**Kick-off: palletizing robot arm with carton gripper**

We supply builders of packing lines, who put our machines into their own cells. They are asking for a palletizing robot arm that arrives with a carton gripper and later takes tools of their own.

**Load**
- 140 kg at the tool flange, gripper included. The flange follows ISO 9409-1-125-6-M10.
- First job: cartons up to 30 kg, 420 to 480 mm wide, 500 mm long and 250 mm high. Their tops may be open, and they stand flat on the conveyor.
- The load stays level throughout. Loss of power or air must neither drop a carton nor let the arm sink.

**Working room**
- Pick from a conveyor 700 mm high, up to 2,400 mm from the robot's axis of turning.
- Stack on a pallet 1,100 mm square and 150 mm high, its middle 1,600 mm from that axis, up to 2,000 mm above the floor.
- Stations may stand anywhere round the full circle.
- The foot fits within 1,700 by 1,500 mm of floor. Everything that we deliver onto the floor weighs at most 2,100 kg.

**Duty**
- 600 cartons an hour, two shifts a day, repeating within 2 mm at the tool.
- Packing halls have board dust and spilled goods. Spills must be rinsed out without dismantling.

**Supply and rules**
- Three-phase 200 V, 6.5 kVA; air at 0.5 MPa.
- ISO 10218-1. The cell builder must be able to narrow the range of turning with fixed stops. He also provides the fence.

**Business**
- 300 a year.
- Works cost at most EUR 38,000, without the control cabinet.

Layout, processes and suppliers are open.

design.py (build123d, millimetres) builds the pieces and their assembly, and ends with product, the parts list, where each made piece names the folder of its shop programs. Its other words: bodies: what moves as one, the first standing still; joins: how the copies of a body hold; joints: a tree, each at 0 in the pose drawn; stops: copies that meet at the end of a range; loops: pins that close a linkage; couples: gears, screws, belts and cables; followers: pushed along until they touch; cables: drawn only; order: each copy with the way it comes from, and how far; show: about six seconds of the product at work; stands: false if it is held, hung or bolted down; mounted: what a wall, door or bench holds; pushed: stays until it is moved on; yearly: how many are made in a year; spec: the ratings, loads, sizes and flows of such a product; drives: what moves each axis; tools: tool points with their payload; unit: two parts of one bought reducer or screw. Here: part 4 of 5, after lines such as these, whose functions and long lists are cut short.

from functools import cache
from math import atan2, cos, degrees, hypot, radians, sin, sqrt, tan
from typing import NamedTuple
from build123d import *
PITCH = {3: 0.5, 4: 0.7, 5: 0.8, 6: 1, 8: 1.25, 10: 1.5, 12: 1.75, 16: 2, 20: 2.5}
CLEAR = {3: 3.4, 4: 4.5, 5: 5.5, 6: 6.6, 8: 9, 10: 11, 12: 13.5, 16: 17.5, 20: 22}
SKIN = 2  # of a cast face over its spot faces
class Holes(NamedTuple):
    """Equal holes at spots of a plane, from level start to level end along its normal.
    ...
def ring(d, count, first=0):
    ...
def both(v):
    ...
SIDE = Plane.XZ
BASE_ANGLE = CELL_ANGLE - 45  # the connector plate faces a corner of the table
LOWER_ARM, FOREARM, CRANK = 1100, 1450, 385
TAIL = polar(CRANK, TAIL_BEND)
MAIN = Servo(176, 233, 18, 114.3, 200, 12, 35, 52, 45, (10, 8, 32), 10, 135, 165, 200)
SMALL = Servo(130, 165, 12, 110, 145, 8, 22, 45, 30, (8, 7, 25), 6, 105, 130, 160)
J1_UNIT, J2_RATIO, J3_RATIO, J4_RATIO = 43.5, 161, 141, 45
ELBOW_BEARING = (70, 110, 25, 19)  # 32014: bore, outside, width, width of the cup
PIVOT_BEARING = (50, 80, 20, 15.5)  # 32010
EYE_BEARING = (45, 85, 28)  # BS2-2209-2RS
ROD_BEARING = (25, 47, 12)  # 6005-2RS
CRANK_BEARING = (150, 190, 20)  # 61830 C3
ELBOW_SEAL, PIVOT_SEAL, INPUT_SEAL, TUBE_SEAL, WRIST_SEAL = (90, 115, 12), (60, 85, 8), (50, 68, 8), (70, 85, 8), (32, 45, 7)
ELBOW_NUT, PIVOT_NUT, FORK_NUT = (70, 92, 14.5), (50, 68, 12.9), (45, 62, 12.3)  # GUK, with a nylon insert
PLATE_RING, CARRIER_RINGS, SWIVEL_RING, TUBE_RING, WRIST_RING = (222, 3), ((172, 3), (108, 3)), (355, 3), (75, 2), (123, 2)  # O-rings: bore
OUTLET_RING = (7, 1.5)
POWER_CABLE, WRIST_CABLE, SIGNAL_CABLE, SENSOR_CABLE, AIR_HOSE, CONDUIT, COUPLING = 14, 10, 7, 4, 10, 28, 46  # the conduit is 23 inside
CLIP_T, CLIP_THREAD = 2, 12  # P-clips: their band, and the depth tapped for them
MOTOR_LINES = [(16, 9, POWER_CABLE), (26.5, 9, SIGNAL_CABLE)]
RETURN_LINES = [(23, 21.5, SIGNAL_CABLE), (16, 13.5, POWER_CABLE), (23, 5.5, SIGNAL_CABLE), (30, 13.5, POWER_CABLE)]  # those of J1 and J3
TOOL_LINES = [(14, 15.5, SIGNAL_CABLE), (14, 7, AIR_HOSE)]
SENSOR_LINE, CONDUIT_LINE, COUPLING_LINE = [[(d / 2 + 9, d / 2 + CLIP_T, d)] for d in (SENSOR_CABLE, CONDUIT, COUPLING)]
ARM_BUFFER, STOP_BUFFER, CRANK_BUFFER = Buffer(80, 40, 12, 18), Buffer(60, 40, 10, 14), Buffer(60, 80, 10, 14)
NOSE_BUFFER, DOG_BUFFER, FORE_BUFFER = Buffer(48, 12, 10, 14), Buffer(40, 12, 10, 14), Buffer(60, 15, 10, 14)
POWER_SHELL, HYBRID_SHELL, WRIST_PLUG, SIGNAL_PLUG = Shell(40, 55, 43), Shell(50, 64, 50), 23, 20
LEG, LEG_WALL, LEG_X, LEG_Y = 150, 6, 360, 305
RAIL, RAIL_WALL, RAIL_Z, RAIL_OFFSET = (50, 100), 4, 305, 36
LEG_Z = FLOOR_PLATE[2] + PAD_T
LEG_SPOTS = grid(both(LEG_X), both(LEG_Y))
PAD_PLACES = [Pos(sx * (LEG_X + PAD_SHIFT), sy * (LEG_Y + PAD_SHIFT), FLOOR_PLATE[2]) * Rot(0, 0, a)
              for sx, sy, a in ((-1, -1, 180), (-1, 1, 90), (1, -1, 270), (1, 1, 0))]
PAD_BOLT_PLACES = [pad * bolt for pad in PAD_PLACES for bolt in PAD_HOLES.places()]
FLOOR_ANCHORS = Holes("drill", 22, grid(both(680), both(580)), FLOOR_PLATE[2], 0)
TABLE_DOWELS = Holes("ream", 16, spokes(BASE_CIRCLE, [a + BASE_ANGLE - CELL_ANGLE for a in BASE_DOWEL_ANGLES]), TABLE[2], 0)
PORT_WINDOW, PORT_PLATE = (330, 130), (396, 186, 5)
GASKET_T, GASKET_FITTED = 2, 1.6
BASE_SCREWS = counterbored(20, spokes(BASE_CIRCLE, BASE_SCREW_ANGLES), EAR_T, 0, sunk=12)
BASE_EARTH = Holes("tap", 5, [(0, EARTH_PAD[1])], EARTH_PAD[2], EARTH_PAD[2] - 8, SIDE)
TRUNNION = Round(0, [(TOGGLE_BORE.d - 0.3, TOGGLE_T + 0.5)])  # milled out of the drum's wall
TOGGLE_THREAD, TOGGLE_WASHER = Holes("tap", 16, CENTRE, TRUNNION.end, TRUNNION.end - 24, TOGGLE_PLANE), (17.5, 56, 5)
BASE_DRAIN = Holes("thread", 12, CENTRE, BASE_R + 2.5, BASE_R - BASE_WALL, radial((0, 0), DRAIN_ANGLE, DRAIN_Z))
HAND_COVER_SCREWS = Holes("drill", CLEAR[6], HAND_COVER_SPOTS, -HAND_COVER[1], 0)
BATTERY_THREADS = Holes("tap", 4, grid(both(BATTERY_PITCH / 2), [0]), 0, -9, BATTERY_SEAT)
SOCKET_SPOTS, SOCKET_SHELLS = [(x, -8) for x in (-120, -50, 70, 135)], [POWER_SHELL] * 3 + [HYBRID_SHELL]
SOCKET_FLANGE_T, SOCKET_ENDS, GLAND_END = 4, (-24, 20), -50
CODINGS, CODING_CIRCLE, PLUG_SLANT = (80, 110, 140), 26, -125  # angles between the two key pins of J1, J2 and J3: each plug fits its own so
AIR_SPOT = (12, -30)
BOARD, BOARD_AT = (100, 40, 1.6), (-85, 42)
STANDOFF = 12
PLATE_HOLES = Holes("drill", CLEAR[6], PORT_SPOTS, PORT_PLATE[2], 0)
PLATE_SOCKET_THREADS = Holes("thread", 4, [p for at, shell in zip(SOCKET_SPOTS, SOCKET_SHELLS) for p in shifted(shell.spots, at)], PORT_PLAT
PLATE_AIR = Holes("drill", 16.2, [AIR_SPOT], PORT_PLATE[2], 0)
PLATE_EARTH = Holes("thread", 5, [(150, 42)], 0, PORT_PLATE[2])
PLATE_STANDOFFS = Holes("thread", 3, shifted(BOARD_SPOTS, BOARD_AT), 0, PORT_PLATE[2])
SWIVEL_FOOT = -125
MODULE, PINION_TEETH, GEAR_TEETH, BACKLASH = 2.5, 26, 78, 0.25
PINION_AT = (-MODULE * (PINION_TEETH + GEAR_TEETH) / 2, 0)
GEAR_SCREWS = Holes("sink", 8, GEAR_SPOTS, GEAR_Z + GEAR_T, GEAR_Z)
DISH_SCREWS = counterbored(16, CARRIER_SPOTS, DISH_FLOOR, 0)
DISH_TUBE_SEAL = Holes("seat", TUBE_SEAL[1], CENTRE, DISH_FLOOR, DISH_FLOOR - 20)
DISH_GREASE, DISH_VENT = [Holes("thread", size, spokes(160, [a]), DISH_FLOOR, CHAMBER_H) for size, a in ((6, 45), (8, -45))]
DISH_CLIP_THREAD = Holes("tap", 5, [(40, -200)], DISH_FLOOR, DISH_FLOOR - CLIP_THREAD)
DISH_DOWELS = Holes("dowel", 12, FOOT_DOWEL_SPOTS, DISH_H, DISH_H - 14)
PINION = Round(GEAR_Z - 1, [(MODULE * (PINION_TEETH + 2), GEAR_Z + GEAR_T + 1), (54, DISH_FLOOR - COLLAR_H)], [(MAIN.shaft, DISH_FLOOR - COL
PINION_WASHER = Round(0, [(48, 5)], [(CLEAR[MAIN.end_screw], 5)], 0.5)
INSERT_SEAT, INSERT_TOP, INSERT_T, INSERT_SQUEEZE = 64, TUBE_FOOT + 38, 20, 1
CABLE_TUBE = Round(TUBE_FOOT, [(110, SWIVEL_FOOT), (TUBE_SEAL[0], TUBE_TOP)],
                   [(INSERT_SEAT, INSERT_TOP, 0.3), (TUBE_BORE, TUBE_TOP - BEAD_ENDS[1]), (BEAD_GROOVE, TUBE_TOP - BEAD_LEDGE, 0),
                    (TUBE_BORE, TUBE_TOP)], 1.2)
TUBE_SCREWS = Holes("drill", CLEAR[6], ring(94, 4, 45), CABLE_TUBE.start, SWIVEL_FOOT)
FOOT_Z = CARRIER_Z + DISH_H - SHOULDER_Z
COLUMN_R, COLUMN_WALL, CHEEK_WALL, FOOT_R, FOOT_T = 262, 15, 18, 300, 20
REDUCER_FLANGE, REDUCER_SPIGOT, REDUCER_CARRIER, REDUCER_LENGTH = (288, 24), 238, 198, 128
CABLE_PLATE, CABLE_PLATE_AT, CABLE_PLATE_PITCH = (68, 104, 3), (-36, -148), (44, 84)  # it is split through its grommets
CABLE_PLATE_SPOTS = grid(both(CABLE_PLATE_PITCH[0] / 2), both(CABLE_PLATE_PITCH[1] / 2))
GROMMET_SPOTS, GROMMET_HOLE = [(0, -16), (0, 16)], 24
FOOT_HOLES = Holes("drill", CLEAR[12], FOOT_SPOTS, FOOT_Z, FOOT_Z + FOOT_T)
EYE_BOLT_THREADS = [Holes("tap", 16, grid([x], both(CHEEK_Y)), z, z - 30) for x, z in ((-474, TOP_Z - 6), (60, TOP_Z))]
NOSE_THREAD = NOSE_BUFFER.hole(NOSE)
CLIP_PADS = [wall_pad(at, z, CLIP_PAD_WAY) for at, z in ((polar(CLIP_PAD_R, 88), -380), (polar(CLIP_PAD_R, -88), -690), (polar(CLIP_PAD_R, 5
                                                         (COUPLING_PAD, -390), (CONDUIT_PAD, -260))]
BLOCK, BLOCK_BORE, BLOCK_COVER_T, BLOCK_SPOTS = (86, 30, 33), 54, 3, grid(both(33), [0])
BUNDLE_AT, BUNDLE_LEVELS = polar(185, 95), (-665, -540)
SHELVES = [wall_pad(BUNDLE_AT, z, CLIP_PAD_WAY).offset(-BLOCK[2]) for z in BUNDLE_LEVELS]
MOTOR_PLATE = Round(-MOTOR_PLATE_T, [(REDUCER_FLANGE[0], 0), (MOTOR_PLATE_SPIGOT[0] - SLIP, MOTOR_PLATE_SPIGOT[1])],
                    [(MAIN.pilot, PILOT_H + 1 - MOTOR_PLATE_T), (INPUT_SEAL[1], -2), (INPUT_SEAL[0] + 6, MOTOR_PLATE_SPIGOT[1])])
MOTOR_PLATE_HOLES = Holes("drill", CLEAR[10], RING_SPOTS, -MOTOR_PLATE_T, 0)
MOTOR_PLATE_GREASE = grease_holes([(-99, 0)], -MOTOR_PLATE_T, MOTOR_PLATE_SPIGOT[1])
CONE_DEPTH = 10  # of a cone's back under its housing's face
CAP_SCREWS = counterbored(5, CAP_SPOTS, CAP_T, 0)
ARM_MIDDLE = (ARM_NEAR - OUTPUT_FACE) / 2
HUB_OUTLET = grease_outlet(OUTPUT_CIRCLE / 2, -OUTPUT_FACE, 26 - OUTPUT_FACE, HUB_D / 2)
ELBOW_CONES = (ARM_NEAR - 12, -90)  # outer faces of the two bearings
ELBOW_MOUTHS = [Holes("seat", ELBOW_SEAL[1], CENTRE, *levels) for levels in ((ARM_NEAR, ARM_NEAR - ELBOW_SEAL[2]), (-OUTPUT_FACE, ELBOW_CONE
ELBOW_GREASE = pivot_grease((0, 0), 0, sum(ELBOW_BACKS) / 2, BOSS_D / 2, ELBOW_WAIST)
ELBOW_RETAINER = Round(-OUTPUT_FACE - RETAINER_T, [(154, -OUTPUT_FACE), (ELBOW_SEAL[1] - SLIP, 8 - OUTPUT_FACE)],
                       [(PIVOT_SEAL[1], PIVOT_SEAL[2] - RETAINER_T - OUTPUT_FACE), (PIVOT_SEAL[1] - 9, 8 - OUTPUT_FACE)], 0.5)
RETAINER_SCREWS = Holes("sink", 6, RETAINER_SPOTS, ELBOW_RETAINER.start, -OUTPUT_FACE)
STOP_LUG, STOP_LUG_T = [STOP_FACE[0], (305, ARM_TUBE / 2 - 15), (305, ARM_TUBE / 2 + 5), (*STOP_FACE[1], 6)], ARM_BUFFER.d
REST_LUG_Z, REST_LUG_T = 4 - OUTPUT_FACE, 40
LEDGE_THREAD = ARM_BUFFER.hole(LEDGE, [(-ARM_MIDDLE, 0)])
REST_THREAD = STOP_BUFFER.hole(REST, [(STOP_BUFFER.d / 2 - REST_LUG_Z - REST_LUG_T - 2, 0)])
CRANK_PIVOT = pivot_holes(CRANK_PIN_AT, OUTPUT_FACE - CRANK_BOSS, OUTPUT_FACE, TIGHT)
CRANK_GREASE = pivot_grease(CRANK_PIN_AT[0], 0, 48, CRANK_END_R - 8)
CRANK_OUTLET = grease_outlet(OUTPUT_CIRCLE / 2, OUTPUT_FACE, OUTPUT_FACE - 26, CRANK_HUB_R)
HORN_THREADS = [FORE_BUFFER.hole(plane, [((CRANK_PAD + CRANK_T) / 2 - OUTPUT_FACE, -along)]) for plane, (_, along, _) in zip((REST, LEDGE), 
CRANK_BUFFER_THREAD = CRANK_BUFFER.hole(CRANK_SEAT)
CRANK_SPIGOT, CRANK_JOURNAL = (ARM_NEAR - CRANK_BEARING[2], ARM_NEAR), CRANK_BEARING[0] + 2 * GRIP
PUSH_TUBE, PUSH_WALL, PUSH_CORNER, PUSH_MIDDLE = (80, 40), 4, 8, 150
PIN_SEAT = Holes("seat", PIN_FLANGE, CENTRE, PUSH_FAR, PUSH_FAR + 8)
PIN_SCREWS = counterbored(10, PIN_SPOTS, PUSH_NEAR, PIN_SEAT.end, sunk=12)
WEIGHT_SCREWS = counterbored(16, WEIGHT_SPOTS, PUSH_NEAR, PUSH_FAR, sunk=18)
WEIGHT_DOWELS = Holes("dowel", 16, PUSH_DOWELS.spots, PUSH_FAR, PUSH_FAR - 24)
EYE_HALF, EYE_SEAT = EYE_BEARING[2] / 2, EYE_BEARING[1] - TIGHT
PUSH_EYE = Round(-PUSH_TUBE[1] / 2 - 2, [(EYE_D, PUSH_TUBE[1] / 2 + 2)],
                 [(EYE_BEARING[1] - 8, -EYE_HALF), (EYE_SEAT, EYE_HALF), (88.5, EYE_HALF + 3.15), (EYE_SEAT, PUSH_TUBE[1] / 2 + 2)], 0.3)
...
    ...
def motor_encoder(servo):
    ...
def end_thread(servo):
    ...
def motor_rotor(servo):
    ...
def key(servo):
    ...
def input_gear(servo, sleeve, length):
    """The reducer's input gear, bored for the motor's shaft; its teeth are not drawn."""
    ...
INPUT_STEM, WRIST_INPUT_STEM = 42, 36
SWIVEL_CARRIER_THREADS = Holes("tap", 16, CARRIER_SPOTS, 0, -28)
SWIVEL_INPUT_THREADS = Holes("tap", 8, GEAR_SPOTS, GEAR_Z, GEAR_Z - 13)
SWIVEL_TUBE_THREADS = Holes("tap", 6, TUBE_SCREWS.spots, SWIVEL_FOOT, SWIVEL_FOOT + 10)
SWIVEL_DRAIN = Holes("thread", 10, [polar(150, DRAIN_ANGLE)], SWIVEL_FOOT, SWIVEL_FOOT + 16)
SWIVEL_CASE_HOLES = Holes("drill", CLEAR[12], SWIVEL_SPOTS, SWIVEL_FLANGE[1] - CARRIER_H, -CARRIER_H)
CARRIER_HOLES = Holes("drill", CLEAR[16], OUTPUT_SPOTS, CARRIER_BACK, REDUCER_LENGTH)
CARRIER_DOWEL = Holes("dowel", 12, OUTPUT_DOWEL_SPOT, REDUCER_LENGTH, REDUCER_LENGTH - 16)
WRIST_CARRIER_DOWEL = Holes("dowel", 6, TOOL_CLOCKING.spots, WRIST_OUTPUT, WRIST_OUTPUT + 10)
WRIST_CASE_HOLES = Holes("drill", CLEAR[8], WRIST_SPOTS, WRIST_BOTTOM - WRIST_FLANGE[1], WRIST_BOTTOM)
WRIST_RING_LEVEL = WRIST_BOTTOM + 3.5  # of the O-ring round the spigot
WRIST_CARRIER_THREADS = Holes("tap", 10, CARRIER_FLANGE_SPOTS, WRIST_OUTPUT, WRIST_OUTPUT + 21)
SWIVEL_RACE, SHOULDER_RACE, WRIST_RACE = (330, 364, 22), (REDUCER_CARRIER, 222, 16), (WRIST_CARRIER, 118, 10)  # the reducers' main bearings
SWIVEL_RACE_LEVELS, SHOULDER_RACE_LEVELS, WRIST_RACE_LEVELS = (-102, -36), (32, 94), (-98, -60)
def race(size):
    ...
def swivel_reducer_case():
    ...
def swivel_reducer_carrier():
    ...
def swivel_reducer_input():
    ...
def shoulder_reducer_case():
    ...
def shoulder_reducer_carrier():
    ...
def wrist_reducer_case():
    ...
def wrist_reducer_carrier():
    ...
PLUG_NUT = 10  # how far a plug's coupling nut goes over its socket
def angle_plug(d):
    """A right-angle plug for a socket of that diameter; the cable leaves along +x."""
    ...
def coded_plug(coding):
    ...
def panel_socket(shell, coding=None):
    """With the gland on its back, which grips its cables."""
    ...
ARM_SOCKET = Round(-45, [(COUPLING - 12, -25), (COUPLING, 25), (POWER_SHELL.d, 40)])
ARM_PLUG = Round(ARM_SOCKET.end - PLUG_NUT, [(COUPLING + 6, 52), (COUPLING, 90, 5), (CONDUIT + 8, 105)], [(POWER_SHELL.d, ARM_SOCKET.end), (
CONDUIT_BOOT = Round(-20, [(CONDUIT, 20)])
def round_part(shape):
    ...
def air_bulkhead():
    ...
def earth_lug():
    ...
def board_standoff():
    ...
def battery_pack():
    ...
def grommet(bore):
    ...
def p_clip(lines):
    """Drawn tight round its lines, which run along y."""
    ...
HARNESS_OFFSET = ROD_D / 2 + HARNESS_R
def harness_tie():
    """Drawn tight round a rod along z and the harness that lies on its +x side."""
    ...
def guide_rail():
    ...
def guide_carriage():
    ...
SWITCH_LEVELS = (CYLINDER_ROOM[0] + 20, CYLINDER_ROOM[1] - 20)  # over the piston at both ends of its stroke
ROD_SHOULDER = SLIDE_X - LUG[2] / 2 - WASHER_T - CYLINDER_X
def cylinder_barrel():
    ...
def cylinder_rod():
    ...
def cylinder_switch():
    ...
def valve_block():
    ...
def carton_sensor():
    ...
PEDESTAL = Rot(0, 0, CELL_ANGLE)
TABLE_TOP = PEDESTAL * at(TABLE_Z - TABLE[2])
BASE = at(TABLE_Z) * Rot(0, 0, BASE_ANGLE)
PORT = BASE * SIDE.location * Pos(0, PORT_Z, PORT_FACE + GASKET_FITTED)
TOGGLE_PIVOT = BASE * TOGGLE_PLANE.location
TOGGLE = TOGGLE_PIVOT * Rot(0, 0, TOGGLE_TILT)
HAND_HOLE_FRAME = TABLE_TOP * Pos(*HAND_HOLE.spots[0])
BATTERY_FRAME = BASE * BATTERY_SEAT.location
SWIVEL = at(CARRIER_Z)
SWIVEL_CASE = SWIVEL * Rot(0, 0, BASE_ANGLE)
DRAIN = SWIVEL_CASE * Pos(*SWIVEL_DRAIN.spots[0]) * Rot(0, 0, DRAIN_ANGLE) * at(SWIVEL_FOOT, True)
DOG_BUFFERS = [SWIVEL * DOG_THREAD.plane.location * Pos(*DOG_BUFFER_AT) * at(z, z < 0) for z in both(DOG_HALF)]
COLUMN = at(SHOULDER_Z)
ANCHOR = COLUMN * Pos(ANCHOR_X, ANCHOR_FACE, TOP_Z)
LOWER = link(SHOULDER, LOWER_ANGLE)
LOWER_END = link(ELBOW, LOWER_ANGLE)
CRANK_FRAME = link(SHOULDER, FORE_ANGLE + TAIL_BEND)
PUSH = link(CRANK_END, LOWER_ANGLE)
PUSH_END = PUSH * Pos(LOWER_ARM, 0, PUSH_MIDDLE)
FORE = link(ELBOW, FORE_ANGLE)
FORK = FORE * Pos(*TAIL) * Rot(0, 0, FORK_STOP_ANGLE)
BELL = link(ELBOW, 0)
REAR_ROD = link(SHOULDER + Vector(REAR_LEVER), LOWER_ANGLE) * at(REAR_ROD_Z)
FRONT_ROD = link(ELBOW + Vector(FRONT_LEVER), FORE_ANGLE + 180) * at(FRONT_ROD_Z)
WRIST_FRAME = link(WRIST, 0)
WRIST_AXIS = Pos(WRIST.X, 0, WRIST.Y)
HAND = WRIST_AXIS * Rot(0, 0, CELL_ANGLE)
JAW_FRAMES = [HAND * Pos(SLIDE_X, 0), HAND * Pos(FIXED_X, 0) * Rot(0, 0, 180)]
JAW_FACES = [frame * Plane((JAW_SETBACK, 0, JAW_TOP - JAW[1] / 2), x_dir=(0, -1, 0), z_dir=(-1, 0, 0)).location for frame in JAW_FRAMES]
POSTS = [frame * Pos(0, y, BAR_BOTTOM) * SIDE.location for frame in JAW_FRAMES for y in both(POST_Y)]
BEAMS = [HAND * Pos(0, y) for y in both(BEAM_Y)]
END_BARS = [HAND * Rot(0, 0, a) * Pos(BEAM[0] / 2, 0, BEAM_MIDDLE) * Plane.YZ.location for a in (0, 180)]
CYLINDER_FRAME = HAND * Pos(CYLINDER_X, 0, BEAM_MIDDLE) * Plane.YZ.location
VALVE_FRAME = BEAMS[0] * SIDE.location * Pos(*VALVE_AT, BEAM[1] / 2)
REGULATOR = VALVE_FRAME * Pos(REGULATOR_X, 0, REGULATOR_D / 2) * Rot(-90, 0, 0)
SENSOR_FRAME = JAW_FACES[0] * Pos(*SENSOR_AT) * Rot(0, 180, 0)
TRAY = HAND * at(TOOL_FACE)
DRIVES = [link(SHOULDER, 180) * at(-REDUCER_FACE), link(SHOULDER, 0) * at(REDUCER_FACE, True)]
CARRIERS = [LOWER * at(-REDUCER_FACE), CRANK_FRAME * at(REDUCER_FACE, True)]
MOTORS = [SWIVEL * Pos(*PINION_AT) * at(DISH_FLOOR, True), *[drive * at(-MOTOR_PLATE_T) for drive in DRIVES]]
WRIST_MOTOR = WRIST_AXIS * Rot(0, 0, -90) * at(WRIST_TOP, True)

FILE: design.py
CABLE_PLATES = [COLUMN * SIDE.location * Pos(*CABLE_PLATE_AT, s * COLUMN_R) * Rot(0, 180 * (s < 0), 0) for s in (-1, 1)]
FORE_COVERS = [FORE * Pos(x, 0) * at(FORE_FAR - SKIN, True) for x in FORE_WINDOW_X]

# Pairs of tapered rollers at the crank pin, the bell crank and the wrist: z points from the pin's collar to the cap.
PIVOTS = [(CRANK_FRAME * Pos(CRANK, 0) * at(CRANK_PIVOT.collar, True), CRANK_PIVOT.span), (BELL * at(BELL_PIVOT.collar, True), BELL_PIVOT.span),
          (FORE * Pos(-FOREARM, 0) * at(WRIST_PIVOT.collar), WRIST_PIVOT.span)]
PIVOT_RACES = [pivot * at(z, z > 0) for pivot, span in PIVOTS for z in (0, span)]
PIVOT_SEALS = [*[pivot * at(PIVOT_SEAL[2] - CONE_DEPTH, True) for pivot, _ in PIVOTS], LOWER_END * at(ELBOW_RETAINER.bore[0][1], True)]
CAPS = [*[pivot * at(span + CONE_DEPTH) for pivot, span in PIVOTS], WRIST_FRAME * at(WRIST_FAR, True)]
ELBOW_RACES = [LOWER_END * at(ELBOW_CONES[0], True), LOWER_END * at(ELBOW_CONES[1])]
ROD_ENDS = [end for rod, length in ((REAR_ROD, LOWER_ARM), (FRONT_ROD, FOREARM)) for end in (rod, rod * Pos(length, 0) * Rot(0, 180, 0))]
TIES = [rod * Pos(x, 0) * Rot(side, 0, 0) * Plane.YZ.location
        for rod, xs, side in ((REAR_ROD, (300, 560, 820), 90), (FRONT_ROD, [230], 90), (FRONT_ROD, [550], 72),
                              (FRONT_ROD, (870, 1190), 55)) for x in xs]
BOOT = TIES[-1] * Pos(HARNESS_OFFSET, 0)


def plug_place(motor, servo, k, turn):
    d, level, height = socket_levels(servo)[k]
    return motor * Plane((0, height, level), x_dir=(1, 0, 0), z_dir=(0, 1, 0)).location * Rot(0, 0, turn)


PLUG_TURNS = (0, 180, 0)
POWER_PLUGS = [plug_place(motor, MAIN, 0, turn) for motor, turn in zip(MOTORS, PLUG_TURNS)]
WRIST_POWER_PLUG = plug_place(WRIST_MOTOR, SMALL, 0, 0)
SIGNAL_PLUGS = [*[plug_place(motor, MAIN, 1, turn) for motor, turn in zip(MOTORS, PLUG_TURNS)], plug_place(WRIST_MOTOR, SMALL, 1, 0)]
SOCKETS = [PORT * Pos(*spot, PORT_PLATE[2]) for spot in SOCKET_SPOTS]
BASE_PLUGS = [socket * at(SOCKET_ENDS[1]) * Rot(0, 0, PLUG_SLANT) for socket in SOCKETS]
BOARD_FRAME = PORT * Pos(*BOARD_AT) * at(-STANDOFF, True)
EARTH_LUGS = [PORT * PLATE_EARTH.places()[0], BASE * BASE_EARTH.places()[0] * Rot(0, 0, 90)]
GROMMETS = [[place * Pos(*spot) for place in CABLE_PLATES] for spot in GROMMET_SPOTS]
PAD_CLIPS = [COLUMN * pad.location for pad in CLIP_PADS]
MOTOR_CLIPS, RETURN_CLIPS = PAD_CLIPS[:2], [PAD_CLIPS[2], SWIVEL * DISH_CLIP_THREAD.places()[0] * Rot(0, 0, 90)]
BLOCKS = [COLUMN * shelf.location * at(BLOCK[2]) for shelf in SHELVES]  # the guide, the clamp
TUBE_INSERT = SWIVEL_CASE * at(INSERT_TOP)
IN_GUIDE, IN_CLAMP = [COLUMN * Pos(*BUNDLE_AT, z) * Rot(0, 0, BASE_ANGLE) for z in BUNDLE_LEVELS]  # the bundle has no twist at J1's zero
SPACERS = [BELL * place * Rot(0, 0, 90) for place in BELL_CLIP_THREADS.places()]
CONDUIT_CLIPS = [PAD_CLIPS[4], *[spacer * at(CLIP_SPACER[1]) for spacer in SPACERS]]
COUPLING_FRAME = Pos((PAD_CLIPS[3] * Pos(COUPLING_LINE[0][0], 0, COUPLING_LINE[0][1])).position)
BEAM_CLIPS = [BEAMS[0] * place * Rot(0, 0, 90) for place in BEAM_CLIP_THREADS.places()]
TOOL_CLIPS = [WRIST_FRAME * WRIST_CLIP_THREAD.places()[0], TRAY * TRAY_CLIP_HOLE.places()[0] * Rot(0, 0, -90), BEAM_CLIPS[0]]
SENSOR_CLIPS = [POSTS[0] * POST_CLIP_THREAD.places()[0], END_BARS[0] * END_CLIP_THREAD.places()[0] * Rot(0, 0, -90), *BEAM_CLIPS[1:]]
# Grease goes in at the reducers of J1 to J4, on the motor's side, and at the pivots of elbow, crank, bell crank and wrist.
# It drives the spent grease through the reducer: J1's out by its hose, the others' by the carrier and a plug in the link.
NIPPLES = [frame * holes.places()[0] for frame, holes in (
    (SWIVEL, DISH_GREASE), *[(drive, MOTOR_PLATE_GREASE[0]) for drive in DRIVES], (WRIST_FRAME, WRIST_GREASE[0]), (LOWER_END, ELBOW_GREASE[0]),
    (CRANK_FRAME, CRANK_GREASE[0]), (BELL, BELL_GREASE[0]), (FORE, WRIST_PIVOT_GREASE[0]))]
OUTLETS = [frame * holes.places()[0] for frame, holes in (
    (SWIVEL, DISH_VENT), (LOWER, HUB_OUTLET[0]), (CRANK_FRAME, CRANK_OUTLET[0]), (HAND, TOOL_OUTLET[0]))]


def screws(name, frames, holes, level=None):
    """Copies of a screw in a pattern of holes, in each of the frames; a counterbored pair takes it on the recess's floor."""
    if not isinstance(holes, Holes):
        holes, level = holes[0], holes[0].end
    return [frame * place * screw(name) for frame in (frames if isinstance(frames, list) else [frames]) for place in holes.places(level)]


def dowels(name, frame, holes):
    d, length, driven = DOWELS[name]
    return [frame * place * at(-driven) * turned(0, (d, length), edge=1) for place in holes.places()]


def each(places, shape):
    return [place * shape for place in places]


def on(frame, holes, level=None):
    return [frame * place for place in holes.places(level)]


if __name__ == "__main__":
    motor_holes = Holes("drill", 0, ring(MAIN.circle, 4, 45), -MAIN.plate, 0)
    outputs = [carrier * at(REDUCER_LENGTH, True) for carrier in CARRIERS]
    pivot_cap = make_pivot_cap()
    jaw_post = make_jaw_post()
    assembly = Compound(children=[
        PEDESTAL * make_floor_plate(),  # Floor plate-1
        *each(on(PEDESTAL, FLOOR_ANCHORS), floor_anchor()),  # Floor anchor
        *each([PEDESTAL * pad for pad in PAD_PLACES], make_foot_pad()),  # Foot pad
        *each([PEDESTAL * place for place in PAD_BOLT_PLACES], washer(16)),  # Pad washer
        *each([PEDESTAL * place * at(WASHER_T) for place in PAD_BOLT_PLACES], screw("Pad bolt")),  # Pad bolt
        *each([PEDESTAL * Pos(*spot, LEG_Z) for spot in LEG_SPOTS], make_leg()),  # Leg
        *each([PEDESTAL * Pos(0, y, RAIL_Z) for y in both(LEG_Y + RAIL_OFFSET)], make_long_rail()),  # Long rail
        *each([PEDESTAL * Pos(x, 0, RAIL_Z) * Rot(0, 0, 90) for x in both(LEG_X + RAIL_OFFSET)], make_short_rail()),  # Short rail
        TABLE_TOP * make_table_top(),  # Table top-1
        BASE * make_base(),  # Base-1
        *dowels("Base dowel", TABLE_TOP, TABLE_DOWELS),  # Base dowel
        *screws("Base screw", BASE, BASE_SCREWS),  # Base screw
        TOGGLE * make_swivel_toggle(),  # Swivel toggle-1
        TOGGLE_PIVOT * at(TRUNNION.end) * turned(0, TOGGLE_WASHER[1:], bore=TOGGLE_WASHER[0]),  # Toggle washer-1
        TOGGLE_PIVOT * at(TRUNNION.end + TOGGLE_WASHER[2]) * screw("Toggle screw"),  # Toggle screw-1
        HAND_HOLE_FRAME * make_hand_hole_cover(),  # Hand hole cover-1
        *screws("Hand hole screw", HAND_HOLE_FRAME, HAND_COVER_SCREWS),  # Hand hole screw
        on(BASE, BASE_DRAIN)[0] * drain_fitting(),  # Drain fitting-1
        PORT * at(-GASKET_FITTED) * make_connector_gasket(),  # Connector gasket-1
        PORT * make_connector_plate(),  # Connector plate-1
        *screws("Plate screw", PORT, PLATE_HOLES),  # Plate screw
        SOCKETS[0] * panel_socket(POWER_SHELL, CODINGS[0]),  # Panel socket-1
        SOCKETS[1] * panel_socket(POWER_SHELL, CODINGS[1]),  # J2 socket-1
        SOCKETS[2] * panel_socket(POWER_SHELL, CODINGS[2]),  # J3 socket-1
        SOCKETS[3] * panel_socket(HYBRID_SHELL),  # Hybrid socket-1
        *screws("Socket screw", PORT, PLATE_SOCKET_THREADS, PORT_PLATE[2] + SOCKET_FLANGE_T),  # Socket screw
        BASE_PLUGS[0] * coded_plug(CODINGS[0]),  # Base plug-1
        BASE_PLUGS[1] * coded_plug(CODINGS[1]),  # J2 plug-1
        BASE_PLUGS[2] * coded_plug(CODINGS[2]),  # J3 plug-1
        BASE_PLUGS[3] * angle_plug(HYBRID_SHELL.d),  # Hybrid plug-1
        on(PORT, PLATE_AIR)[0] * air_bulkhead(),  # Air bulkhead-1
        PORT * Pos(*AIR_SPOT) * at(0, True) * hex_nut(16, 8),  # Bulkhead nut-1
        *each(EARTH_LUGS, earth_lug()),  # Earth lug
        *each([lug * at(1) for lug in EARTH_LUGS], screw("Earth screw")),  # Earth screw
        *each(on(PORT, PLATE_STANDOFFS), board_standoff()),  # Board standoff
        BOARD_FRAME * make_battery_board(),  # Battery board-1
        *screws("Board screw", PORT, PLATE_STANDOFFS, -STANDOFF - BOARD[2]),  # Board screw
        BATTERY_FRAME * battery_pack(),  # Battery pack-1
        *screws("Battery screw", BASE, BATTERY_THREADS, 2),  # Battery screw
        SWIVEL_CASE * swivel_reducer_case(),  # Swivel reducer case-1
        *each([SWIVEL * at(z) for z in SWIVEL_RACE_LEVELS], race(SWIVEL_RACE)),  # Swivel main bearing
        SWIVEL * swivel_reducer_carrier(),  # Swivel reducer carrier-1
        SWIVEL * swivel_reducer_input(),  # Swivel reducer input-1
        *screws("Swivel case screw", SWIVEL_CASE, SWIVEL_CASE_HOLES),  # Swivel case screw
        SWIVEL * at(SWIVEL_FOOT) * in_groove(TUBE_RING) * o_ring(TUBE_RING),  # Tube O-ring-1
        SWIVEL_CASE * make_cable_tube(),  # Cable tube-1
        *screws("Tube screw", SWIVEL_CASE, TUBE_SCREWS),  # Tube screw
        SWIVEL_CASE * at(CABLE_TUBE.end) * make_tube_liner(),  # Tube liner-1
        DRAIN * drain_elbow(),  # Drain elbow-1
        SWIVEL * make_centre_gear(),  # Centre gear-1
        *screws("Gear screw", SWIVEL, GEAR_SCREWS),  # Gear screw
        SWIVEL * at(0, True) * in_groove(SWIVEL_RING) * o_ring(SWIVEL_RING),  # Swivel O-ring-1
        SWIVEL * make_turntable(),  # Turntable-1
        *screws("Turntable screw", SWIVEL, DISH_SCREWS),  # Turntable screw
        *each(DOG_BUFFERS, buffer(DOG_BUFFER)),  # Dog buffer
        SWIVEL * at(DISH_TUBE_SEAL.end + TUBE_SEAL[2], True) * lip_seal(TUBE_SEAL),  # Tube seal-1
        SWIVEL * make_tube_collar(),  # Tube collar-1
        TUBE_INSERT * bundle_insert(INSERT_SEAT),  # Tube insert-1
        SWIVEL * Pos(*PINION_AT) * Rot(0, 0, 180 / PINION_TEETH) * make_swivel_pinion(),  # Swivel pinion-1
        SWIVEL * Pos(*PINION_AT) * at(PINION.start, True) * make_pinion_washer(),  # Pinion washer-1
        SWIVEL * Pos(*PINION_AT) * at(PINION.start - PINION_WASHER.end, True) * screw("Pinion screw"),  # Pinion screw-1
        *each(MOTORS, motor_case(MAIN)),  # Motor case
        *each(MOTORS, motor_stator(MAIN)),  # Motor stator
        *each(MOTORS, motor_brake(MAIN)),  # Motor brake
        *each(MOTORS, motor_encoder(MAIN)),  # Motor encoder
        *each([motor * Rot(0, 0, -180 / PINION_TEETH) for motor in MOTORS], motor_rotor(MAIN)),  # Motor rotor
        *each([motor * Rot(0, 0, -180 / PINION_TEETH) for motor in MOTORS], key(MAIN)),  # Motor key
        *screws("Motor screw", MOTORS, motor_holes),  # Motor screw
        *each(POWER_PLUGS, angle_plug(POWER_SHELL.d)),  # Power plug
        WRIST_POWER_PLUG * angle_plug(WRIST_PLUG),  # Wrist power plug-1
        *each(SIGNAL_PLUGS, angle_plug(SIGNAL_PLUG)),  # Signal plug
        *each(NIPPLES, grease_nipple()),  # Grease nipple
        *each(OUTLETS, grease_plug()),  # Grease plug
        COLUMN * make_column(),  # Column-1
        *dowels("Column dowel", SWIVEL, DISH_DOWELS),  # Column dowel
        *screws("Column bolt", COLUMN, FOOT_HOLES._replace(start=FOOT_HOLES.end, end=FOOT_Z)),  # Column bolt
        *each([place for eyes in EYE_BOLT_THREADS for place in on(COLUMN, eyes)], eye_bolt()),  # Eye bolt
        on(COLUMN, LEDGE_THREAD)[0] * buffer(ARM_BUFFER),  # Arm buffer-1
        *each(on(COLUMN, REST_THREAD) + on(FORK, FORK_STOP_THREAD), buffer(STOP_BUFFER)),  # Stop buffer
        on(COLUMN, NOSE_THREAD)[0] * buffer(NOSE_BUFFER),  # Nose buffer-1
        *each([on(COLUMN, holes)[0] for holes in HORN_THREADS], buffer(FORE_BUFFER)),  # Horn buffer
        *each([place * Rot(0, 0, a) for place in CABLE_PLATES for a in (0, 180)], make_cable_plate()),  # Cable plate
        *screws("Cable plate screw", CABLE_PLATES, Holes("drill", 0, CABLE_PLATE_SPOTS, CABLE_PLATE[2], 0)),  # Cable plate screw
        *each(GROMMETS[0], grommet(POWER_CABLE)),  # Power grommet
        *each(GROMMETS[1], grommet(SIGNAL_CABLE)),  # Signal grommet
        *each(MOTOR_CLIPS, p_clip(MOTOR_LINES)),  # Column clip
        *each(RETURN_CLIPS, p_clip(RETURN_LINES)),  # Harness clip
        *each([BLOCKS[0] * at(0, True), BLOCKS[0]], bundle_block()),  # Bundle guide
        *each([BLOCKS[1] * at(0, True), BLOCKS[1]], bundle_block()),  # Bundle clamp
        IN_CLAMP * at(INSERT_T / 2) * bundle_insert(BLOCK_BORE),  # Clamp insert-1
        *each([block * at(BLOCK[2]) for block in BLOCKS], block_cover()),  # Block cover
        *screws("Block screw", BLOCKS, Holes("drill", 0, BLOCK_SPOTS, BLOCK[2] + BLOCK_COVER_T, 0)),  # Block screw
        PAD_CLIPS[3] * p_clip(COUPLING_LINE),  # Coupling clip-1
        *each(CONDUIT_CLIPS, p_clip(CONDUIT_LINE)),  # Conduit clip
        *each(TOOL_CLIPS, p_clip(TOOL_LINES)),  # Wrist clip
        *each(SENSOR_CLIPS, p_clip(SENSOR_LINE)),  # Sensor clip
        *each([clip * at(CLIP_T) for clip in PAD_CLIPS + RETURN_CLIPS[1:] + TOOL_CLIPS + SENSOR_CLIPS], screw("Clip screw")),  # Clip screw
        *each(SPACERS, turned(0, CLIP_SPACER, bore=CLEAR[5])),  # Clip spacer
        *each([clip * at(CLIP_T) for clip in CONDUIT_CLIPS[1:]], screw("Spacer screw")),  # Spacer screw
        COUPLING_FRAME * round_part(ARM_SOCKET),  # Arm socket-1
        COUPLING_FRAME * round_part(ARM_PLUG),  # Arm plug-1
        BOOT * round_part(CONDUIT_BOOT),  # Conduit boot-1
        *each(DRIVES, shoulder_reducer_case()),  # Shoulder reducer case
        *each([drive * at(z) for drive in DRIVES for z in SHOULDER_RACE_LEVELS], race(SHOULDER_RACE)),  # Shoulder main bearing

        *each(CARRIERS, shoulder_reducer_carrier()),  # Shoulder reducer carrier
        *each([motor * Rot(0, 0, -180 / PINION_TEETH) for motor in MOTORS[1:]], input_gear(MAIN, INPUT_SEAL[0], INPUT_STEM)),  # Shoulder input gear
        *each([motor * at(MAIN.reach + INPUT_STEM) for motor in MOTORS[1:]], screw("Input screw")),  # Input screw
        *screws("Carrier screw", CARRIERS, CARRIER_HOLES),  # Carrier screw
        *[pin for carrier in CARRIERS for pin in dowels("Carrier dowel", carrier, CARRIER_DOWEL)],  # Carrier dowel
        *each([face * in_groove(CARRIER_RINGS[0]) for face in outputs], o_ring(CARRIER_RINGS[0])),  # Outer carrier O-ring
        *each([face * in_groove(CARRIER_RINGS[1]) for face in outputs], o_ring(CARRIER_RINGS[1])),  # Inner carrier O-ring
        *each([drive * in_groove(PLATE_RING) for drive in DRIVES], o_ring(PLATE_RING)),  # Plate O-ring
        *each(DRIVES, make_motor_plate()),  # Motor plate
        *each([drive * at(MOTOR_PLATE.bore[1][1] - INPUT_SEAL[2]) for drive in DRIVES], lip_seal(INPUT_SEAL)),  # Input seal
        *screws("Ring screw", DRIVES, MOTOR_PLATE_HOLES),  # Ring screw
        ANCHOR * make_rod_anchor(),  # Rod anchor-1
        *dowels("Anchor dowel", COLUMN, ANCHOR_SEATS),  # Anchor dowel
        *screws("Anchor screw", ANCHOR, ANCHOR_SCREWS),  # Anchor screw
        LOWER * at(ARM_MIDDLE) * make_arm_tube(),  # Arm tube-1
        LOWER * make_shoulder_hub(),  # Shoulder hub-1
        LOWER_END * make_elbow_boss(),  # Elbow boss-1
        LOWER * at(ARM_MIDDLE - STOP_LUG_T / 2) * make_stop_lug(),  # Stop lug-1
        LOWER * at(REST_LUG_Z) * make_rest_lug(),  # Rest lug-1
        LOWER * at(CRANK_SPIGOT[0]) * (outer_ring(CRANK_BEARING) - ball_race(CRANK_BEARING, 0.03)),  # Crank bearing outer ring-1
        LOWER * at(CRANK_SPIGOT[0]) * (inner_ring(CRANK_BEARING) + ball_race(CRANK_BEARING)),  # Crank bearing inner ring-1
        *each(ELBOW_RACES, cup(ELBOW_BEARING)),  # Elbow bearing cup
        *each(ELBOW_RACES, cone(ELBOW_BEARING)),  # Elbow bearing cone
        LOWER_END * at(ELBOW_MOUTHS[0].end) * lip_seal(ELBOW_SEAL),  # Elbow seal-1
        LOWER_END * make_elbow_retainer(),  # Elbow retainer-1
        *screws("Retainer screw", LOWER_END, RETAINER_SCREWS),  # Retainer screw
        CRANK_FRAME * make_crank(),  # Crank-1
        on(CRANK_FRAME, CRANK_BUFFER_THREAD)[0] * buffer(CRANK_BUFFER),  # Crank buffer-1
        *each(PIVOT_RACES, cup(PIVOT_BEARING)),  # Pivot bearing cup
        *each(PIVOT_RACES, cone(PIVOT_BEARING)),  # Pivot bearing cone
        *each(PIVOT_SEALS, lip_seal(PIVOT_SEAL)),  # Pivot seal
        *each([pivot * at(span) for pivot, span in PIVOTS], locknut(PIVOT_NUT)),  # Pivot locknut
        *each(CAPS[:2], pivot_cap),  # Pivot cap
        *each(CAPS[2:], pivot_cap),  # Wrist cap
        *screws("Cap screw", CAPS, CAP_SCREWS),  # Cap screw
        PUSH * make_push_tail(),  # Push tail-1
        PUSH * at(PUSH_MIDDLE) * make_push_tube(),  # Push tube-1
        PUSH_END * make_push_eye(),  # Push eye-1
        PUSH * at(PIN_SEAT.end, True) * make_crank_pin(),  # Crank pin-1
        *screws("Crank pin screw", PUSH, PIN_SCREWS),  # Crank pin screw
        PUSH * make_counterweight(),  # Counterweight-1
        *dowels("Weight dowel", PUSH, WEIGHT_DOWELS),  # Weight dowel
        *screws("Weight screw", PUSH, WEIGHT_SCREWS),  # Weight screw
        PUSH_END * at(-EYE_HALF) * outer_ring(EYE_BEARING),  # Eye bearing outer ring-1
        PUSH_END * at(-EYE_HALF) * inner_ring(EYE_BEARING),  # Eye bearing inner ring-1
        PUSH_END * at(EYE_HALF) * circlip(EYE_BEARING[1], PUSH_EYE.bore[2][0], 3),  # Eye circlip-1
        FORE * make_forearm(),  # Forearm-1
        *each(FORE_COVERS, make_forearm_cover()),  # Forearm cover
        *screws("Forearm cover screw", FORE_COVERS, Holes("drill", 0, FORE_COVER_SPOTS, FORE_COVER_T, 0)),  # Forearm cover screw
        FORE * make_elbow_shaft(),  # Elbow shaft-1
        FORE * make_elbow_sleeve(),  # Elbow sleeve-1
        *screws("Shaft screw", FORE, SHAFT_SCREWS),  # Shaft screw
        FORE * at(ELBOW_CONES[1], True) * locknut(ELBOW_NUT),  # Elbow locknut-1
        FORE * make_elbow_cover(),  # Elbow cover-1
        *screws("Cover screw", FORE, COVER_SCREW),  # Cover screw
        FORE * Pos(*TAIL) * make_fork_pin(),  # Fork pin-1
        FORE * Pos(*TAIL) * make_fork_sleeve(),  # Fork sleeve-1
        *screws("Fork pin screw", FORE * Pos(*TAIL), FORK_PIN_SCREWS),  # Fork pin screw
        FORK * make_fork_stop(),  # Fork stop-1
        *dowels("Fork stop dowel", FORK, FORK_STOP_DOWEL),  # Fork stop dowel
        FORK * at(FORK_STOP_BORE.end, True) * locknut(FORK_NUT),  # Fork locknut-1
        BELL * make_bell_crank(),  # Bell crank-1
        REAR_ROD * make_rear_rod(),  # Rear rod-1
        FRONT_ROD * make_front_rod(),  # Front rod-1
        *each(ROD_ENDS, make_rod_eye()),  # Rod eye
        *each([end * at(z) for end in ROD_ENDS for z in (-ROD_HALF, 0)], outer_ring(ROD_BEARING)),  # Rod bearing outer ring
        *each([end * at(z) for end in ROD_ENDS for z in (-ROD_HALF, 0)], inner_ring(ROD_BEARING)),  # Rod bearing inner ring
        *each([end * at(ROD_HALF) for end in ROD_ENDS], circlip(ROD_BEARING[1], ROD_EYE.bore[2][0], 1.75)),  # Rod circlip
        *each(ROD_ENDS, make_rod_pin()),  # Rod pin
        *each(ROD_ENDS, make_rod_spacer()),  # Rod spacer
        *each([end * at(ROD_NUT_Z, True) for end in ROD_ENDS], washer(20)),  # Rod washer
        *each([end * at(ROD_NUT_Z - WASHER_T, True) for end in ROD_ENDS], nylon_nut(20, 18, 6)),  # Rod nut
        *each(TIES, harness_tie()),  # Harness tie
        WRIST_FRAME * make_wrist_housing(),  # Wrist housing-1
        WRIST_FRAME * make_wrist_pin(),  # Wrist pin-1
        *screws("Wrist pin screw", WRIST_FRAME, WRIST_PIN_SCREWS),  # Wrist pin screw
        WRIST_AXIS * at(2, True) * lip_seal(WRIST_SEAL),  # Wrist seal-1
        WRIST_AXIS * wrist_reducer_case(),  # Wrist reducer case-1
        WRIST_AXIS * at(WRIST_RING_LEVEL) * o_ring(WRIST_RING),  # Wrist O-ring-1
        *each([WRIST_AXIS * at(z) for z in WRIST_RACE_LEVELS], race(WRIST_RACE)),  # Wrist main bearing
        HAND * wrist_reducer_carrier(),  # Wrist reducer carrier-1
        WRIST_MOTOR * input_gear(SMALL, WRIST_SEAL[0], WRIST_INPUT_STEM),  # Wrist input gear-1
        WRIST_MOTOR * at(SMALL.reach + WRIST_INPUT_STEM) * screw("Wrist input screw"),  # Wrist input screw-1
        *screws("Wrist case screw", WRIST_AXIS, WRIST_CASE_HOLES),  # Wrist case screw
        WRIST_MOTOR * motor_case(SMALL),  # Wrist motor case-1
        WRIST_MOTOR * motor_stator(SMALL),  # Wrist motor stator-1
        WRIST_MOTOR * motor_brake(SMALL),  # Wrist motor brake-1
        WRIST_MOTOR * motor_encoder(SMALL),  # Wrist motor encoder-1
        WRIST_MOTOR * motor_rotor(SMALL),  # Wrist motor rotor-1
        WRIST_MOTOR * key(SMALL),  # Wrist motor key-1
        *screws("Wrist motor screw", WRIST_FRAME, WRIST_MOTOR_THREADS, WRIST_TOP + SMALL.plate),  # Wrist motor screw
        HAND * make_tool_flange(),  # Tool flange-1
        HAND * Pos(*TOOL_OUTLET[2].points()[0]) * in_groove(OUTLET_RING) * o_ring(OUTLET_RING),  # Outlet O-ring-1
        *screws("Flange screw", HAND, TOOL_SCREWS),  # Flange screw
        *dowels("Flange dowel", HAND, WRIST_CARRIER_DOWEL),  # Flange dowel
        HAND * at(TOOL_FACE) * make_centring_ring(),  # Centring ring-1
        *dowels("Tool dowel", HAND, TOOL_DOWEL),  # Tool dowel
        HAND * make_top_plate(),  # Top plate-1
        *screws("Tool screw", HAND, TOP_FLANGE_SCREWS),  # Tool screw
        *screws("Top screw", HAND, TOP_SCREWS),  # Top screw
        TRAY * make_cable_tray(),  # Cable tray-1
        *screws("Tray screw", TRAY, TRAY_SCREWS),  # Tray screw
        *each(BEAMS, make_side_beam()),  # Side beam
        *each(END_BARS, make_end_bar()),  # End bar
        *screws("End screw", END_BARS, END_SCREWS),  # End screw
        CYLINDER_FRAME * make_cylinder_mount(),  # Cylinder mount-1
        CYLINDER_FRAME * cylinder_barrel(),  # Cylinder barrel-1
        CYLINDER_FRAME * cylinder_rod(),  # Cylinder rod-1
        CYLINDER_FRAME * at(SWITCH_LEVELS[0]) * cylinder_switch(),  # Shut switch-1
        CYLINDER_FRAME * at(SWITCH_LEVELS[1]) * cylinder_switch(),  # Open switch-1
        *screws("Cylinder screw", CYLINDER_FRAME, MOUNT_SCREWS),  # Cylinder screw
        CYLINDER_FRAME * at(ROD_SHOULDER) * washer(16),  # Cylinder washer-1
        CYLINDER_FRAME * at(ROD_SHOULDER + WASHER_T + LUG[2]) * hex_nut(16, 8),  # Cylinder nut-1
        *each([beam * Pos(GUIDE_X, 0, BEAM_BOTTOM) for beam in BEAMS], guide_rail()),  # Guide rail
        *screws("Rail screw", BEAMS, BEAM_RAIL_THREADS, BEAM_BOTTOM - GUIDE_RAIL[2] + GUIDE_SUNK),  # Rail screw
        *each([beam * Pos(SLIDE_X + x, 0, BEAM_BOTTOM) for beam in BEAMS for x in CARRIAGE_X], guide_carriage()),  # Guide carriage
        JAW_FRAMES[0] * make_slide_bar(),  # Slide bar-1
        *screws("Carriage screw", JAW_FRAMES[0], BAR_CARRIAGE_HOLES),  # Carriage screw
        JAW_FRAMES[0] * make_drive_lug(),  # Drive lug-1
        *screws("Lug screw", JAW_FRAMES[0], BAR_LUG_HOLES),  # Lug screw
        JAW_FRAMES[1] * make_fixed_bar(),  # Fixed bar-1
        *each([beam * Pos(FIXED_X, 0) for beam in BEAMS], make_jaw_spacer()),  # Jaw spacer
        *screws("Fixed bar screw", JAW_FRAMES[1], BAR_BEAM_HOLES),  # Fixed bar screw
        *each(POSTS[:2], jaw_post),  # Slide post
        *each(POSTS[2:], jaw_post),  # Fixed post
        *screws("Post screw", JAW_FRAMES, BAR_POST_SCREWS),  # Post screw
        *each(JAW_FACES, make_jaw_plate()),  # Jaw plate
        *screws("Jaw screw", JAW_FACES, JAW_SCREWS),  # Jaw screw
        *each([face * at(JAW[2]) for face in JAW_FACES], make_jaw_pad()),  # Jaw pad
        VALVE_FRAME * valve_block(),  # Valve block-1
        REGULATOR * turned(-36, (REGULATOR_D, 20)),  # Regulator-1
        REGULATOR * turned(20, (28, 50, 5)),  # Regulator knob-1
        *screws("Valve screw", VALVE_FRAME, Holes("drill", 0, VALVE_SPOTS, VALVE[2], 0)),  # Valve screw
        SENSOR_FRAME * carton_sensor(),  # Carton sensor-1
        *screws("Sensor screw", JAW_FACES[0], JAW_SENSOR_THREADS, -SENSOR[2]),  # Sensor screw
    ])


# ================================================================ The product


def copies(name, *numbers):
    """Names of copies: copies("Leg", 2) is Leg-2, and copies("Leg", 1, 4) are Leg-1 to Leg-4."""
    return [f"{name}-{k}" for k in range(numbers[0], numbers[-1] + 1)]


def one(*names):
    return [f"{name}-1" for name in names]


def spot(frame, *local):
    return [round(v, 3) for v in (frame * Pos(*local or (0, 0, 0))).position]


def way(frame, *local):
    return [round(v, 5) for v in (frame * Pos(*local)).position - frame.position]


def female(*patterns):
    return [{"male": False, "d": h.d, "pitch": PITCH[h.d], "from": list(a), "to": list(b)}
            for h in patterns for a, b in zip(h.points(), h.points(h.end))]


def thread(male, d, pitch, start, end):
    return [{"male": male, "d": d, "pitch": pitch, "from": [0, 0, start], "to": [0, 0, end]}]


def made(material, finish, *names, folder=None):
    return {name: {"folder": folder or name.lower().replace(" ", "_"), "material": material, "finish": finish} for name in names}


def bought(what, finish, grams, material="steel", **more):
    return {"bought": what, "finish": finish, "material": material, "grams": grams, **more}


def motor_pieces(prefix, servo, what, grams):
    sockets = [{"male": True, "d": d, "pitch": 1.5, "from": [0, height, level], "to": [0, height - 12, level]}
               for d, level, height in socket_levels(servo)]
    return {f"{prefix} case": bought(what, "#1b1a1f paint", grams[0], "aluminium", threads=sockets),
            f"{prefix} stator": bought(what, "copper", grams[1]),
            f"{prefix} rotor": bought(what, "steel", grams[2], threads=female(end_thread(servo))),
            f"{prefix} brake": bought(what, "blackened steel", grams[3]),
            f"{prefix} encoder": bought(what, "black plastic", grams[4], "PBT-GF30"),
            f"{prefix} key": bought("parallel key DIN 6885 A {}x{}x{}".format(*servo.key), "steel",
                                    round(servo.key[0] * servo.key[1] * servo.key[2] / 135))}


def seal(size, grams):
    return bought("radial shaft seal, form A, {}x{}x{}".format(*size), "black rubber", grams, "rubber NBR")


def pad(size, finish, grams):
    return bought(f"polyurethane buffer {size.d} x {size.height}, stud M{size.stud}", finish, grams, "TPU",
                  threads=thread(True, size.stud, PITCH[size.stud], 0, -size.reach))


def socket(d, what, grams):
    return bought(f"keyed circular socket M{d} with square flange and cable gland, {what}", "#77746f paint", grams, "aluminium",
                  threads=thread(True, d, 1.5, SOCKET_ENDS[1], 8))


def plug(d, what, finish, grams):
    return bought(f"keyed right-angle plug M{d}, {what}", finish, grams, "aluminium", threads=thread(False, d, 1.5, -PLUG_NUT, 0))


def clip(size, grams, finish="zinc steel"):
    return bought(f"rubber-lined P-clip DIN 3016 {size} x 15", finish, grams)


def rubber_ring(size):
    return {"bought": "ORING {}x{}".format(*size), "material": "rubber NBR"}


CREAM, BLUE, SILVER = "#efe8d2 paint", "#5563a8 paint", "#e4e4e6 paint"
SWIVEL_REDUCER = f"hollow two-stage cycloidal reducer {J1_UNIT}:1, 3100 N m rated, 7800 N m peak, main bearings for 20 kN m"
SHOULDER_REDUCER = f"two-stage cycloidal reducer, 3100 N m rated, 7800 N m peak, with main bearings, {J2_RATIO}:1 on J2 and {J3_RATIO}:1 on J3"
WRIST_REDUCER = f"two-stage cycloidal reducer {J4_RATIO}:1, 200 N m rated, 500 N m peak, with main bearings"
MAIN_MOTOR = "AC servo motor 200 V 5 kW, 24 N m at 2000 rpm, 72 N m peak, 3000 rpm at most, with shaft seal, 24 V brake and absolute encoder"
WRIST_SERVO = "AC servo motor 200 V 1.5 kW, 4.8 N m at 3000 rpm, 14 N m peak, with 24 V brake and absolute encoder"
CYLINDER_UNIT = f"pneumatic cylinder ISO 15552 63 x {STROKE}, extended rod, with two reed switches 24 V"
VALVE_UNIT = "5/2 bistable solenoid valve 24 V 2 W with sensor inputs, non-return valve, regulator and pressure switch"
POWER_POLES, HYBRID_POLES = "630 V 75 A, with a brake pair", "630 V 30 A, with screened modules for 44 signal contacts"
BASE_SOCKET_NAMES, BASE_PLUG_NAMES = ("Panel socket", "J2 socket", "J3 socket"), ("Base plug", "J2 plug", "J3 plug")
ARM_POLES = "630 V 30 A, with a brake pair, screened signal contacts and an air contact"
GUIDE_UNIT = "linear guide size 15, rail 340 with two flanged carriages"

PIECES = {
    **made("mild steel S235", "#9a9384 paint", "Floor plate"),
    **made("mild steel S235", CREAM, "Foot pad", "Leg", "Long rail", "Short rail", "Table top", "Connector plate", "Cable plate", "Rod anchor",
           "Counterweight", "Hand hole cover"),
    **made("ductile iron", CREAM, "Base", "Turntable", "Column", "Crank"),
    **made("aluminium A356", CREAM, "Forearm", "Bell crank", "Wrist housing"),  # heat-treated to T6
    **made("structural steel S355", CREAM, "Arm tube", "Shoulder hub", "Elbow boss", "Stop lug", "Rest lug", "Push tail", "Push tube", "Push eye",
           "Rear rod", "Front rod", "Rod eye", "Swivel toggle"),
    **made("steel C45", CREAM, "Motor plate", "Elbow retainer"),
    **made("steel C45", "blackened steel", "Cable tube", "Pinion washer", "Fork sleeve", "Rod spacer", "Tool flange", "Centring ring", "Elbow sleeve"),
    **made("aluminium 6061-T6", "aluminium", "Tube collar"),
    **made("acetal (POM)", "black plastic", "Tube liner"),
    **made("case-hardening steel 16MnCr5", "steel", "Centre gear", "Swivel pinion"),
    **made("alloy steel 42CrMo4", "blackened steel", "Elbow shaft", "Crank pin", "Fork pin", "Wrist pin", "Rod pin"),
    **made("aluminium 6061-T6", CREAM, "Elbow cover", "Pivot cap", "Fork stop"),
    **made("aluminium 6061-T6", "#9fb0ec paint", "Wrist cap", folder="pivot_cap"),
    **made("aluminium 5052-H32", CREAM, "Forearm cover"),
    **made("aluminium 5052-H32", "#26252b paint", "Cable tray"),
    **made("aluminium 6061-T6", BLUE, "Top plate", "Slide bar"),
    **made("aluminium 6061-T6", "aluminium", "Side beam", "End bar", "Cylinder mount", "Fixed bar", "Jaw spacer", "Drive lug", "Jaw plate"),
    **made("aluminium 6061-T6", BLUE, "Slide post", folder="jaw_post"),
    **made("aluminium 6061-T6", SILVER, "Fixed post", folder="jaw_post"),
    **made("rubber NBR", "black rubber", "Connector gasket", "Jaw pad"),
    **made("FR4", "green plastic", "Battery board"),
    **{name: {"bought": f"{standard} M{d}x{length}", "finish": "zinc steel" if standard != "ISO4762" or d < 8 else "blackened steel"}
       for name, (standard, d, length) in SCREWS.items()},
    **{name: {"bought": f"ISO2338 {d}x{length}"} for name, (d, length, _) in DOWELS.items()},
    **motor_pieces("Motor", MAIN, MAIN_MOTOR, (4500, 10500, 6000, 2600, 300)),
    **motor_pieces("Wrist motor", SMALL, WRIST_SERVO, (1700, 3200, 1900, 1000, 200)),
    "Swivel reducer case": bought(SWIVEL_REDUCER, "blackened steel", 30000, threads=female(SWIVEL_TUBE_THREADS, SWIVEL_DRAIN)),
    "Swivel reducer carrier": bought(SWIVEL_REDUCER, "steel", 43000, threads=female(SWIVEL_CARRIER_THREADS)),

    "Swivel reducer input": bought(SWIVEL_REDUCER, "steel", 5000, threads=female(SWIVEL_INPUT_THREADS)),
    "Swivel main bearing": bought(SWIVEL_REDUCER, "steel", 2500),
    "Shoulder reducer case": bought(SHOULDER_REDUCER, "blackened steel", 13000),
    "Shoulder reducer carrier": bought(SHOULDER_REDUCER, "steel", 22000),
    "Shoulder input gear": bought(SHOULDER_REDUCER, "steel", 750),
    "Shoulder main bearing": bought(SHOULDER_REDUCER, "steel", 900),
    "Wrist reducer case": bought(WRIST_REDUCER, CREAM, 2100),
    "Wrist reducer carrier": bought(WRIST_REDUCER, "steel", 3200, threads=female(WRIST_CARRIER_THREADS)),
    "Wrist input gear": bought(WRIST_REDUCER, "steel", 230),
    "Wrist main bearing": bought(WRIST_REDUCER, "steel", 160),
    "Elbow bearing cup": bought("tapered roller bearing 32014", "steel", 300),
    "Elbow bearing cone": bought("tapered roller bearing 32014", "steel", 540),
    "Pivot bearing cup": bought("tapered roller bearing 32010", "steel", 130),
    "Pivot bearing cone": bought("tapered roller bearing 32010", "steel", 240),
    "Crank bearing outer ring": bought("sealed ball bearing 61830 C3", "steel", 750),
    "Crank bearing inner ring": bought("sealed ball bearing 61830 C3", "steel", 450),
    "Eye bearing outer ring": bought("sealed spherical roller bearing BS2-2209", "steel", 480),
    "Eye bearing inner ring": bought("sealed spherical roller bearing BS2-2209", "steel", 220),
    "Rod bearing outer ring": {"bought": "BEARING 6005"}, "Rod bearing inner ring": {"bought": "BEARING 6005"},
    "Elbow locknut": bought("self-locking shaft nut GUK M70x2", "zinc steel", 260, threads=thread(False, ELBOW_NUT[0], 2, 0, ELBOW_NUT[2])),
    "Pivot locknut": bought("self-locking shaft nut GUK M50x1.5", "zinc steel", 140, threads=thread(False, PIVOT_NUT[0], 1.5, 0, PIVOT_NUT[2])),
    "Fork locknut": bought("self-locking shaft nut GUK M45x1.5", "zinc steel", 110, threads=thread(False, FORK_NUT[0], 1.5, 0, FORK_NUT[2])),
    "Rod nut": {"bought": "ISO10511 M20x1.5"}, "Rod washer": {"bought": "ISO7089 M20"}, "Pad washer": {"bought": "ISO7089 M16"},
    "Cylinder nut": {"bought": "ISO4035 M16x1.5"}, "Cylinder washer": {"bought": "ISO7089 M16"},  # the nut goes on with threadlocker
    "Eye circlip": bought("circlip DIN 472 85x3", "blackened steel", 25, "spring steel", flexible=True),
    "Rod circlip": bought("circlip DIN 472 47x1.75", "blackened steel", 6, "spring steel", flexible=True),
    "Elbow seal": seal(ELBOW_SEAL, 65), "Pivot seal": seal(PIVOT_SEAL, 30), "Input seal": seal(INPUT_SEAL, 22), "Tube seal": seal(TUBE_SEAL, 26),
    "Wrist seal": seal(WRIST_SEAL, 10),
    # Pivot caps, the retainer, the motors' flanges and the screws that pass through grease are sealed with liquid gasket, not drawn
    "Plate O-ring": rubber_ring(PLATE_RING), "Swivel O-ring": rubber_ring(SWIVEL_RING), "Tube O-ring": rubber_ring(TUBE_RING),
    "Outer carrier O-ring": rubber_ring(CARRIER_RINGS[0]), "Inner carrier O-ring": rubber_ring(CARRIER_RINGS[1]),
    "Wrist O-ring": rubber_ring(WRIST_RING), "Outlet O-ring": rubber_ring(OUTLET_RING),
    **{name: bought(f"slit multiple cable insert {seat} x {INSERT_T}", "black rubber", grams, "rubber NBR")
       for name, seat, grams in (("Tube insert", INSERT_SEAT, 60), ("Clamp insert", BLOCK_BORE, 38))},
    "Bundle guide": bought(f"smooth-bore guide body DIN 3015-1, size 6, for {BLOCK_BORE} mm", "black plastic", 35, "PA6"),
    "Bundle clamp": bought(f"ribbed clamp body DIN 3015-1, size 6, for {BLOCK_BORE} mm", "black plastic", 35, "PA6"),
    "Block cover": bought("cover plate DIN 3015-1, size 6", "zinc steel", 59),
    "Grease nipple": bought("grease nipple DIN 71412 M6", "zinc steel", 3, threads=thread(True, 6, 1, 0, -7)),
    "Grease plug": bought("headless screw plug M8 with thread sealant", "zinc steel", 3, threads=thread(True, 8, 1.25, 0, -8)),
    "Drain elbow": bought("swivel elbow fitting M10 for 10 mm hose", "nickel", 25, "brass", threads=thread(True, 10, 1.5, 0, -8)),
    "Drain fitting": bought("hose fitting M12 for 10 mm hose, with screw cap", "nickel", 45, "brass",
                            threads=thread(True, BASE_DRAIN.d, 1.75, 0, -BASE_DRAIN.depth)),
    "Toggle washer": bought("extra large washer ISO 7094 for M16", "zinc steel", 87),
    "Eye bolt": bought("eye bolt DIN 580 M16", CREAM, 280, threads=thread(True, 16, 2, 0, -27)),
    "Floor anchor": bought("bonded anchor M20 with nut and washer", "zinc steel", 180),
    "Arm buffer": pad(ARM_BUFFER, "black rubber", 330), "Nose buffer": pad(NOSE_BUFFER, "black rubber", 50),
    "Stop buffer": pad(STOP_BUFFER, "#e6dcb8 rubber", 180), "Crank buffer": pad(CRANK_BUFFER, "#e6dcb8 rubber", 310),
    "Dog buffer": pad(DOG_BUFFER, "#e6dcb8 rubber", 40), "Horn buffer": pad(FORE_BUFFER, "#e6dcb8 rubber", 100),
    **{name: bought(f"slit grommet for a {GROMMET_HOLE} mm hole and a {d} mm cable", "black rubber", 4, "rubber NBR")
       for name, d in (("Power grommet", POWER_CABLE), ("Signal grommet", SIGNAL_CABLE))},
    "Column clip": clip(17, 16), "Harness clip": clip(24, 20), "Coupling clip": clip(COUPLING, 32), "Conduit clip": clip(CONDUIT, 22),
    "Wrist clip": clip(14, 13), "Sensor clip": clip(SENSOR_CABLE, 7),
    "Clip spacer": bought("spacer sleeve {} x {} for M5".format(*CLIP_SPACER), "aluminium", 21, "aluminium"),
    "Conduit boot": bought(f"end boot for a {CONDUIT} mm conduit, with four outlets", "black rubber", 12, "PA6"),
    "Arm socket": bought(f"keyed in-line hybrid socket M{POWER_SHELL.d}, {ARM_POLES}", "#55504c paint", 190, "aluminium",
                         threads=thread(True, POWER_SHELL.d, 1.5, ARM_SOCKET.end, ARM_SOCKET.outer[1][1])),
    "Arm plug": bought(f"keyed in-line hybrid plug M{POWER_SHELL.d} with conduit gland, {ARM_POLES}", "#55504c paint", 190, "aluminium",
                       threads=thread(False, POWER_SHELL.d, 1.5, ARM_PLUG.start, ARM_SOCKET.end)),
    "Harness tie": bought("cable tie 8 x 200", CREAM, 2, "PA6", flexible=True),
    # The leads come made up and tested: each one's insert or module unclips from its socket, and passes the cable tube
    **{name: socket(POWER_SHELL.d, f"{POWER_POLES}, coding {a}", 160) for name, a in zip(BASE_SOCKET_NAMES, CODINGS)},
    **{name: plug(POWER_SHELL.d, f"{POWER_POLES}, coding {a}", "#55504c paint", 200) for name, a in zip(BASE_PLUG_NAMES, CODINGS)},
    "Hybrid socket": socket(HYBRID_SHELL.d, HYBRID_POLES, 240), "Hybrid plug": plug(HYBRID_SHELL.d, HYBRID_POLES, "#55504c paint", 320),
    "Power plug": plug(POWER_SHELL.d, POWER_POLES, "#1b1a1f paint", 200),
    "Wrist power plug": plug(WRIST_PLUG, "630 V 30 A, with a brake pair", "#1b1a1f paint", 70),
    "Signal plug": plug(SIGNAL_PLUG, "60 V 3 A, 9 poles", "#1b1a1f paint", 40),
    "Air bulkhead": bought("push-in bulkhead fitting M16 for 10 mm hose", "nickel", 35, "brass", threads=thread(True, 16, 1.5, 0, -20)),
    "Bulkhead nut": {"bought": "ISO4035 M16x1.5"},
    "Earth lug": bought("ring terminal M5, 4 mm2, protective earth", "brass", 1, "copper"),  # its seat is masked from the paint
    "Board standoff": bought("hexagon spacer M3 x 12, male and female", "brass", 2, "brass",
                             threads=thread(True, 3, 0.5, 0, -4) + thread(False, 3, 0.5, STANDOFF, STANDOFF - 7)),
    "Battery pack": bought("primary battery pack 3.6 V 5 Ah, plugged into its box with a screwed lid", "black plastic", 60, "ABS"),
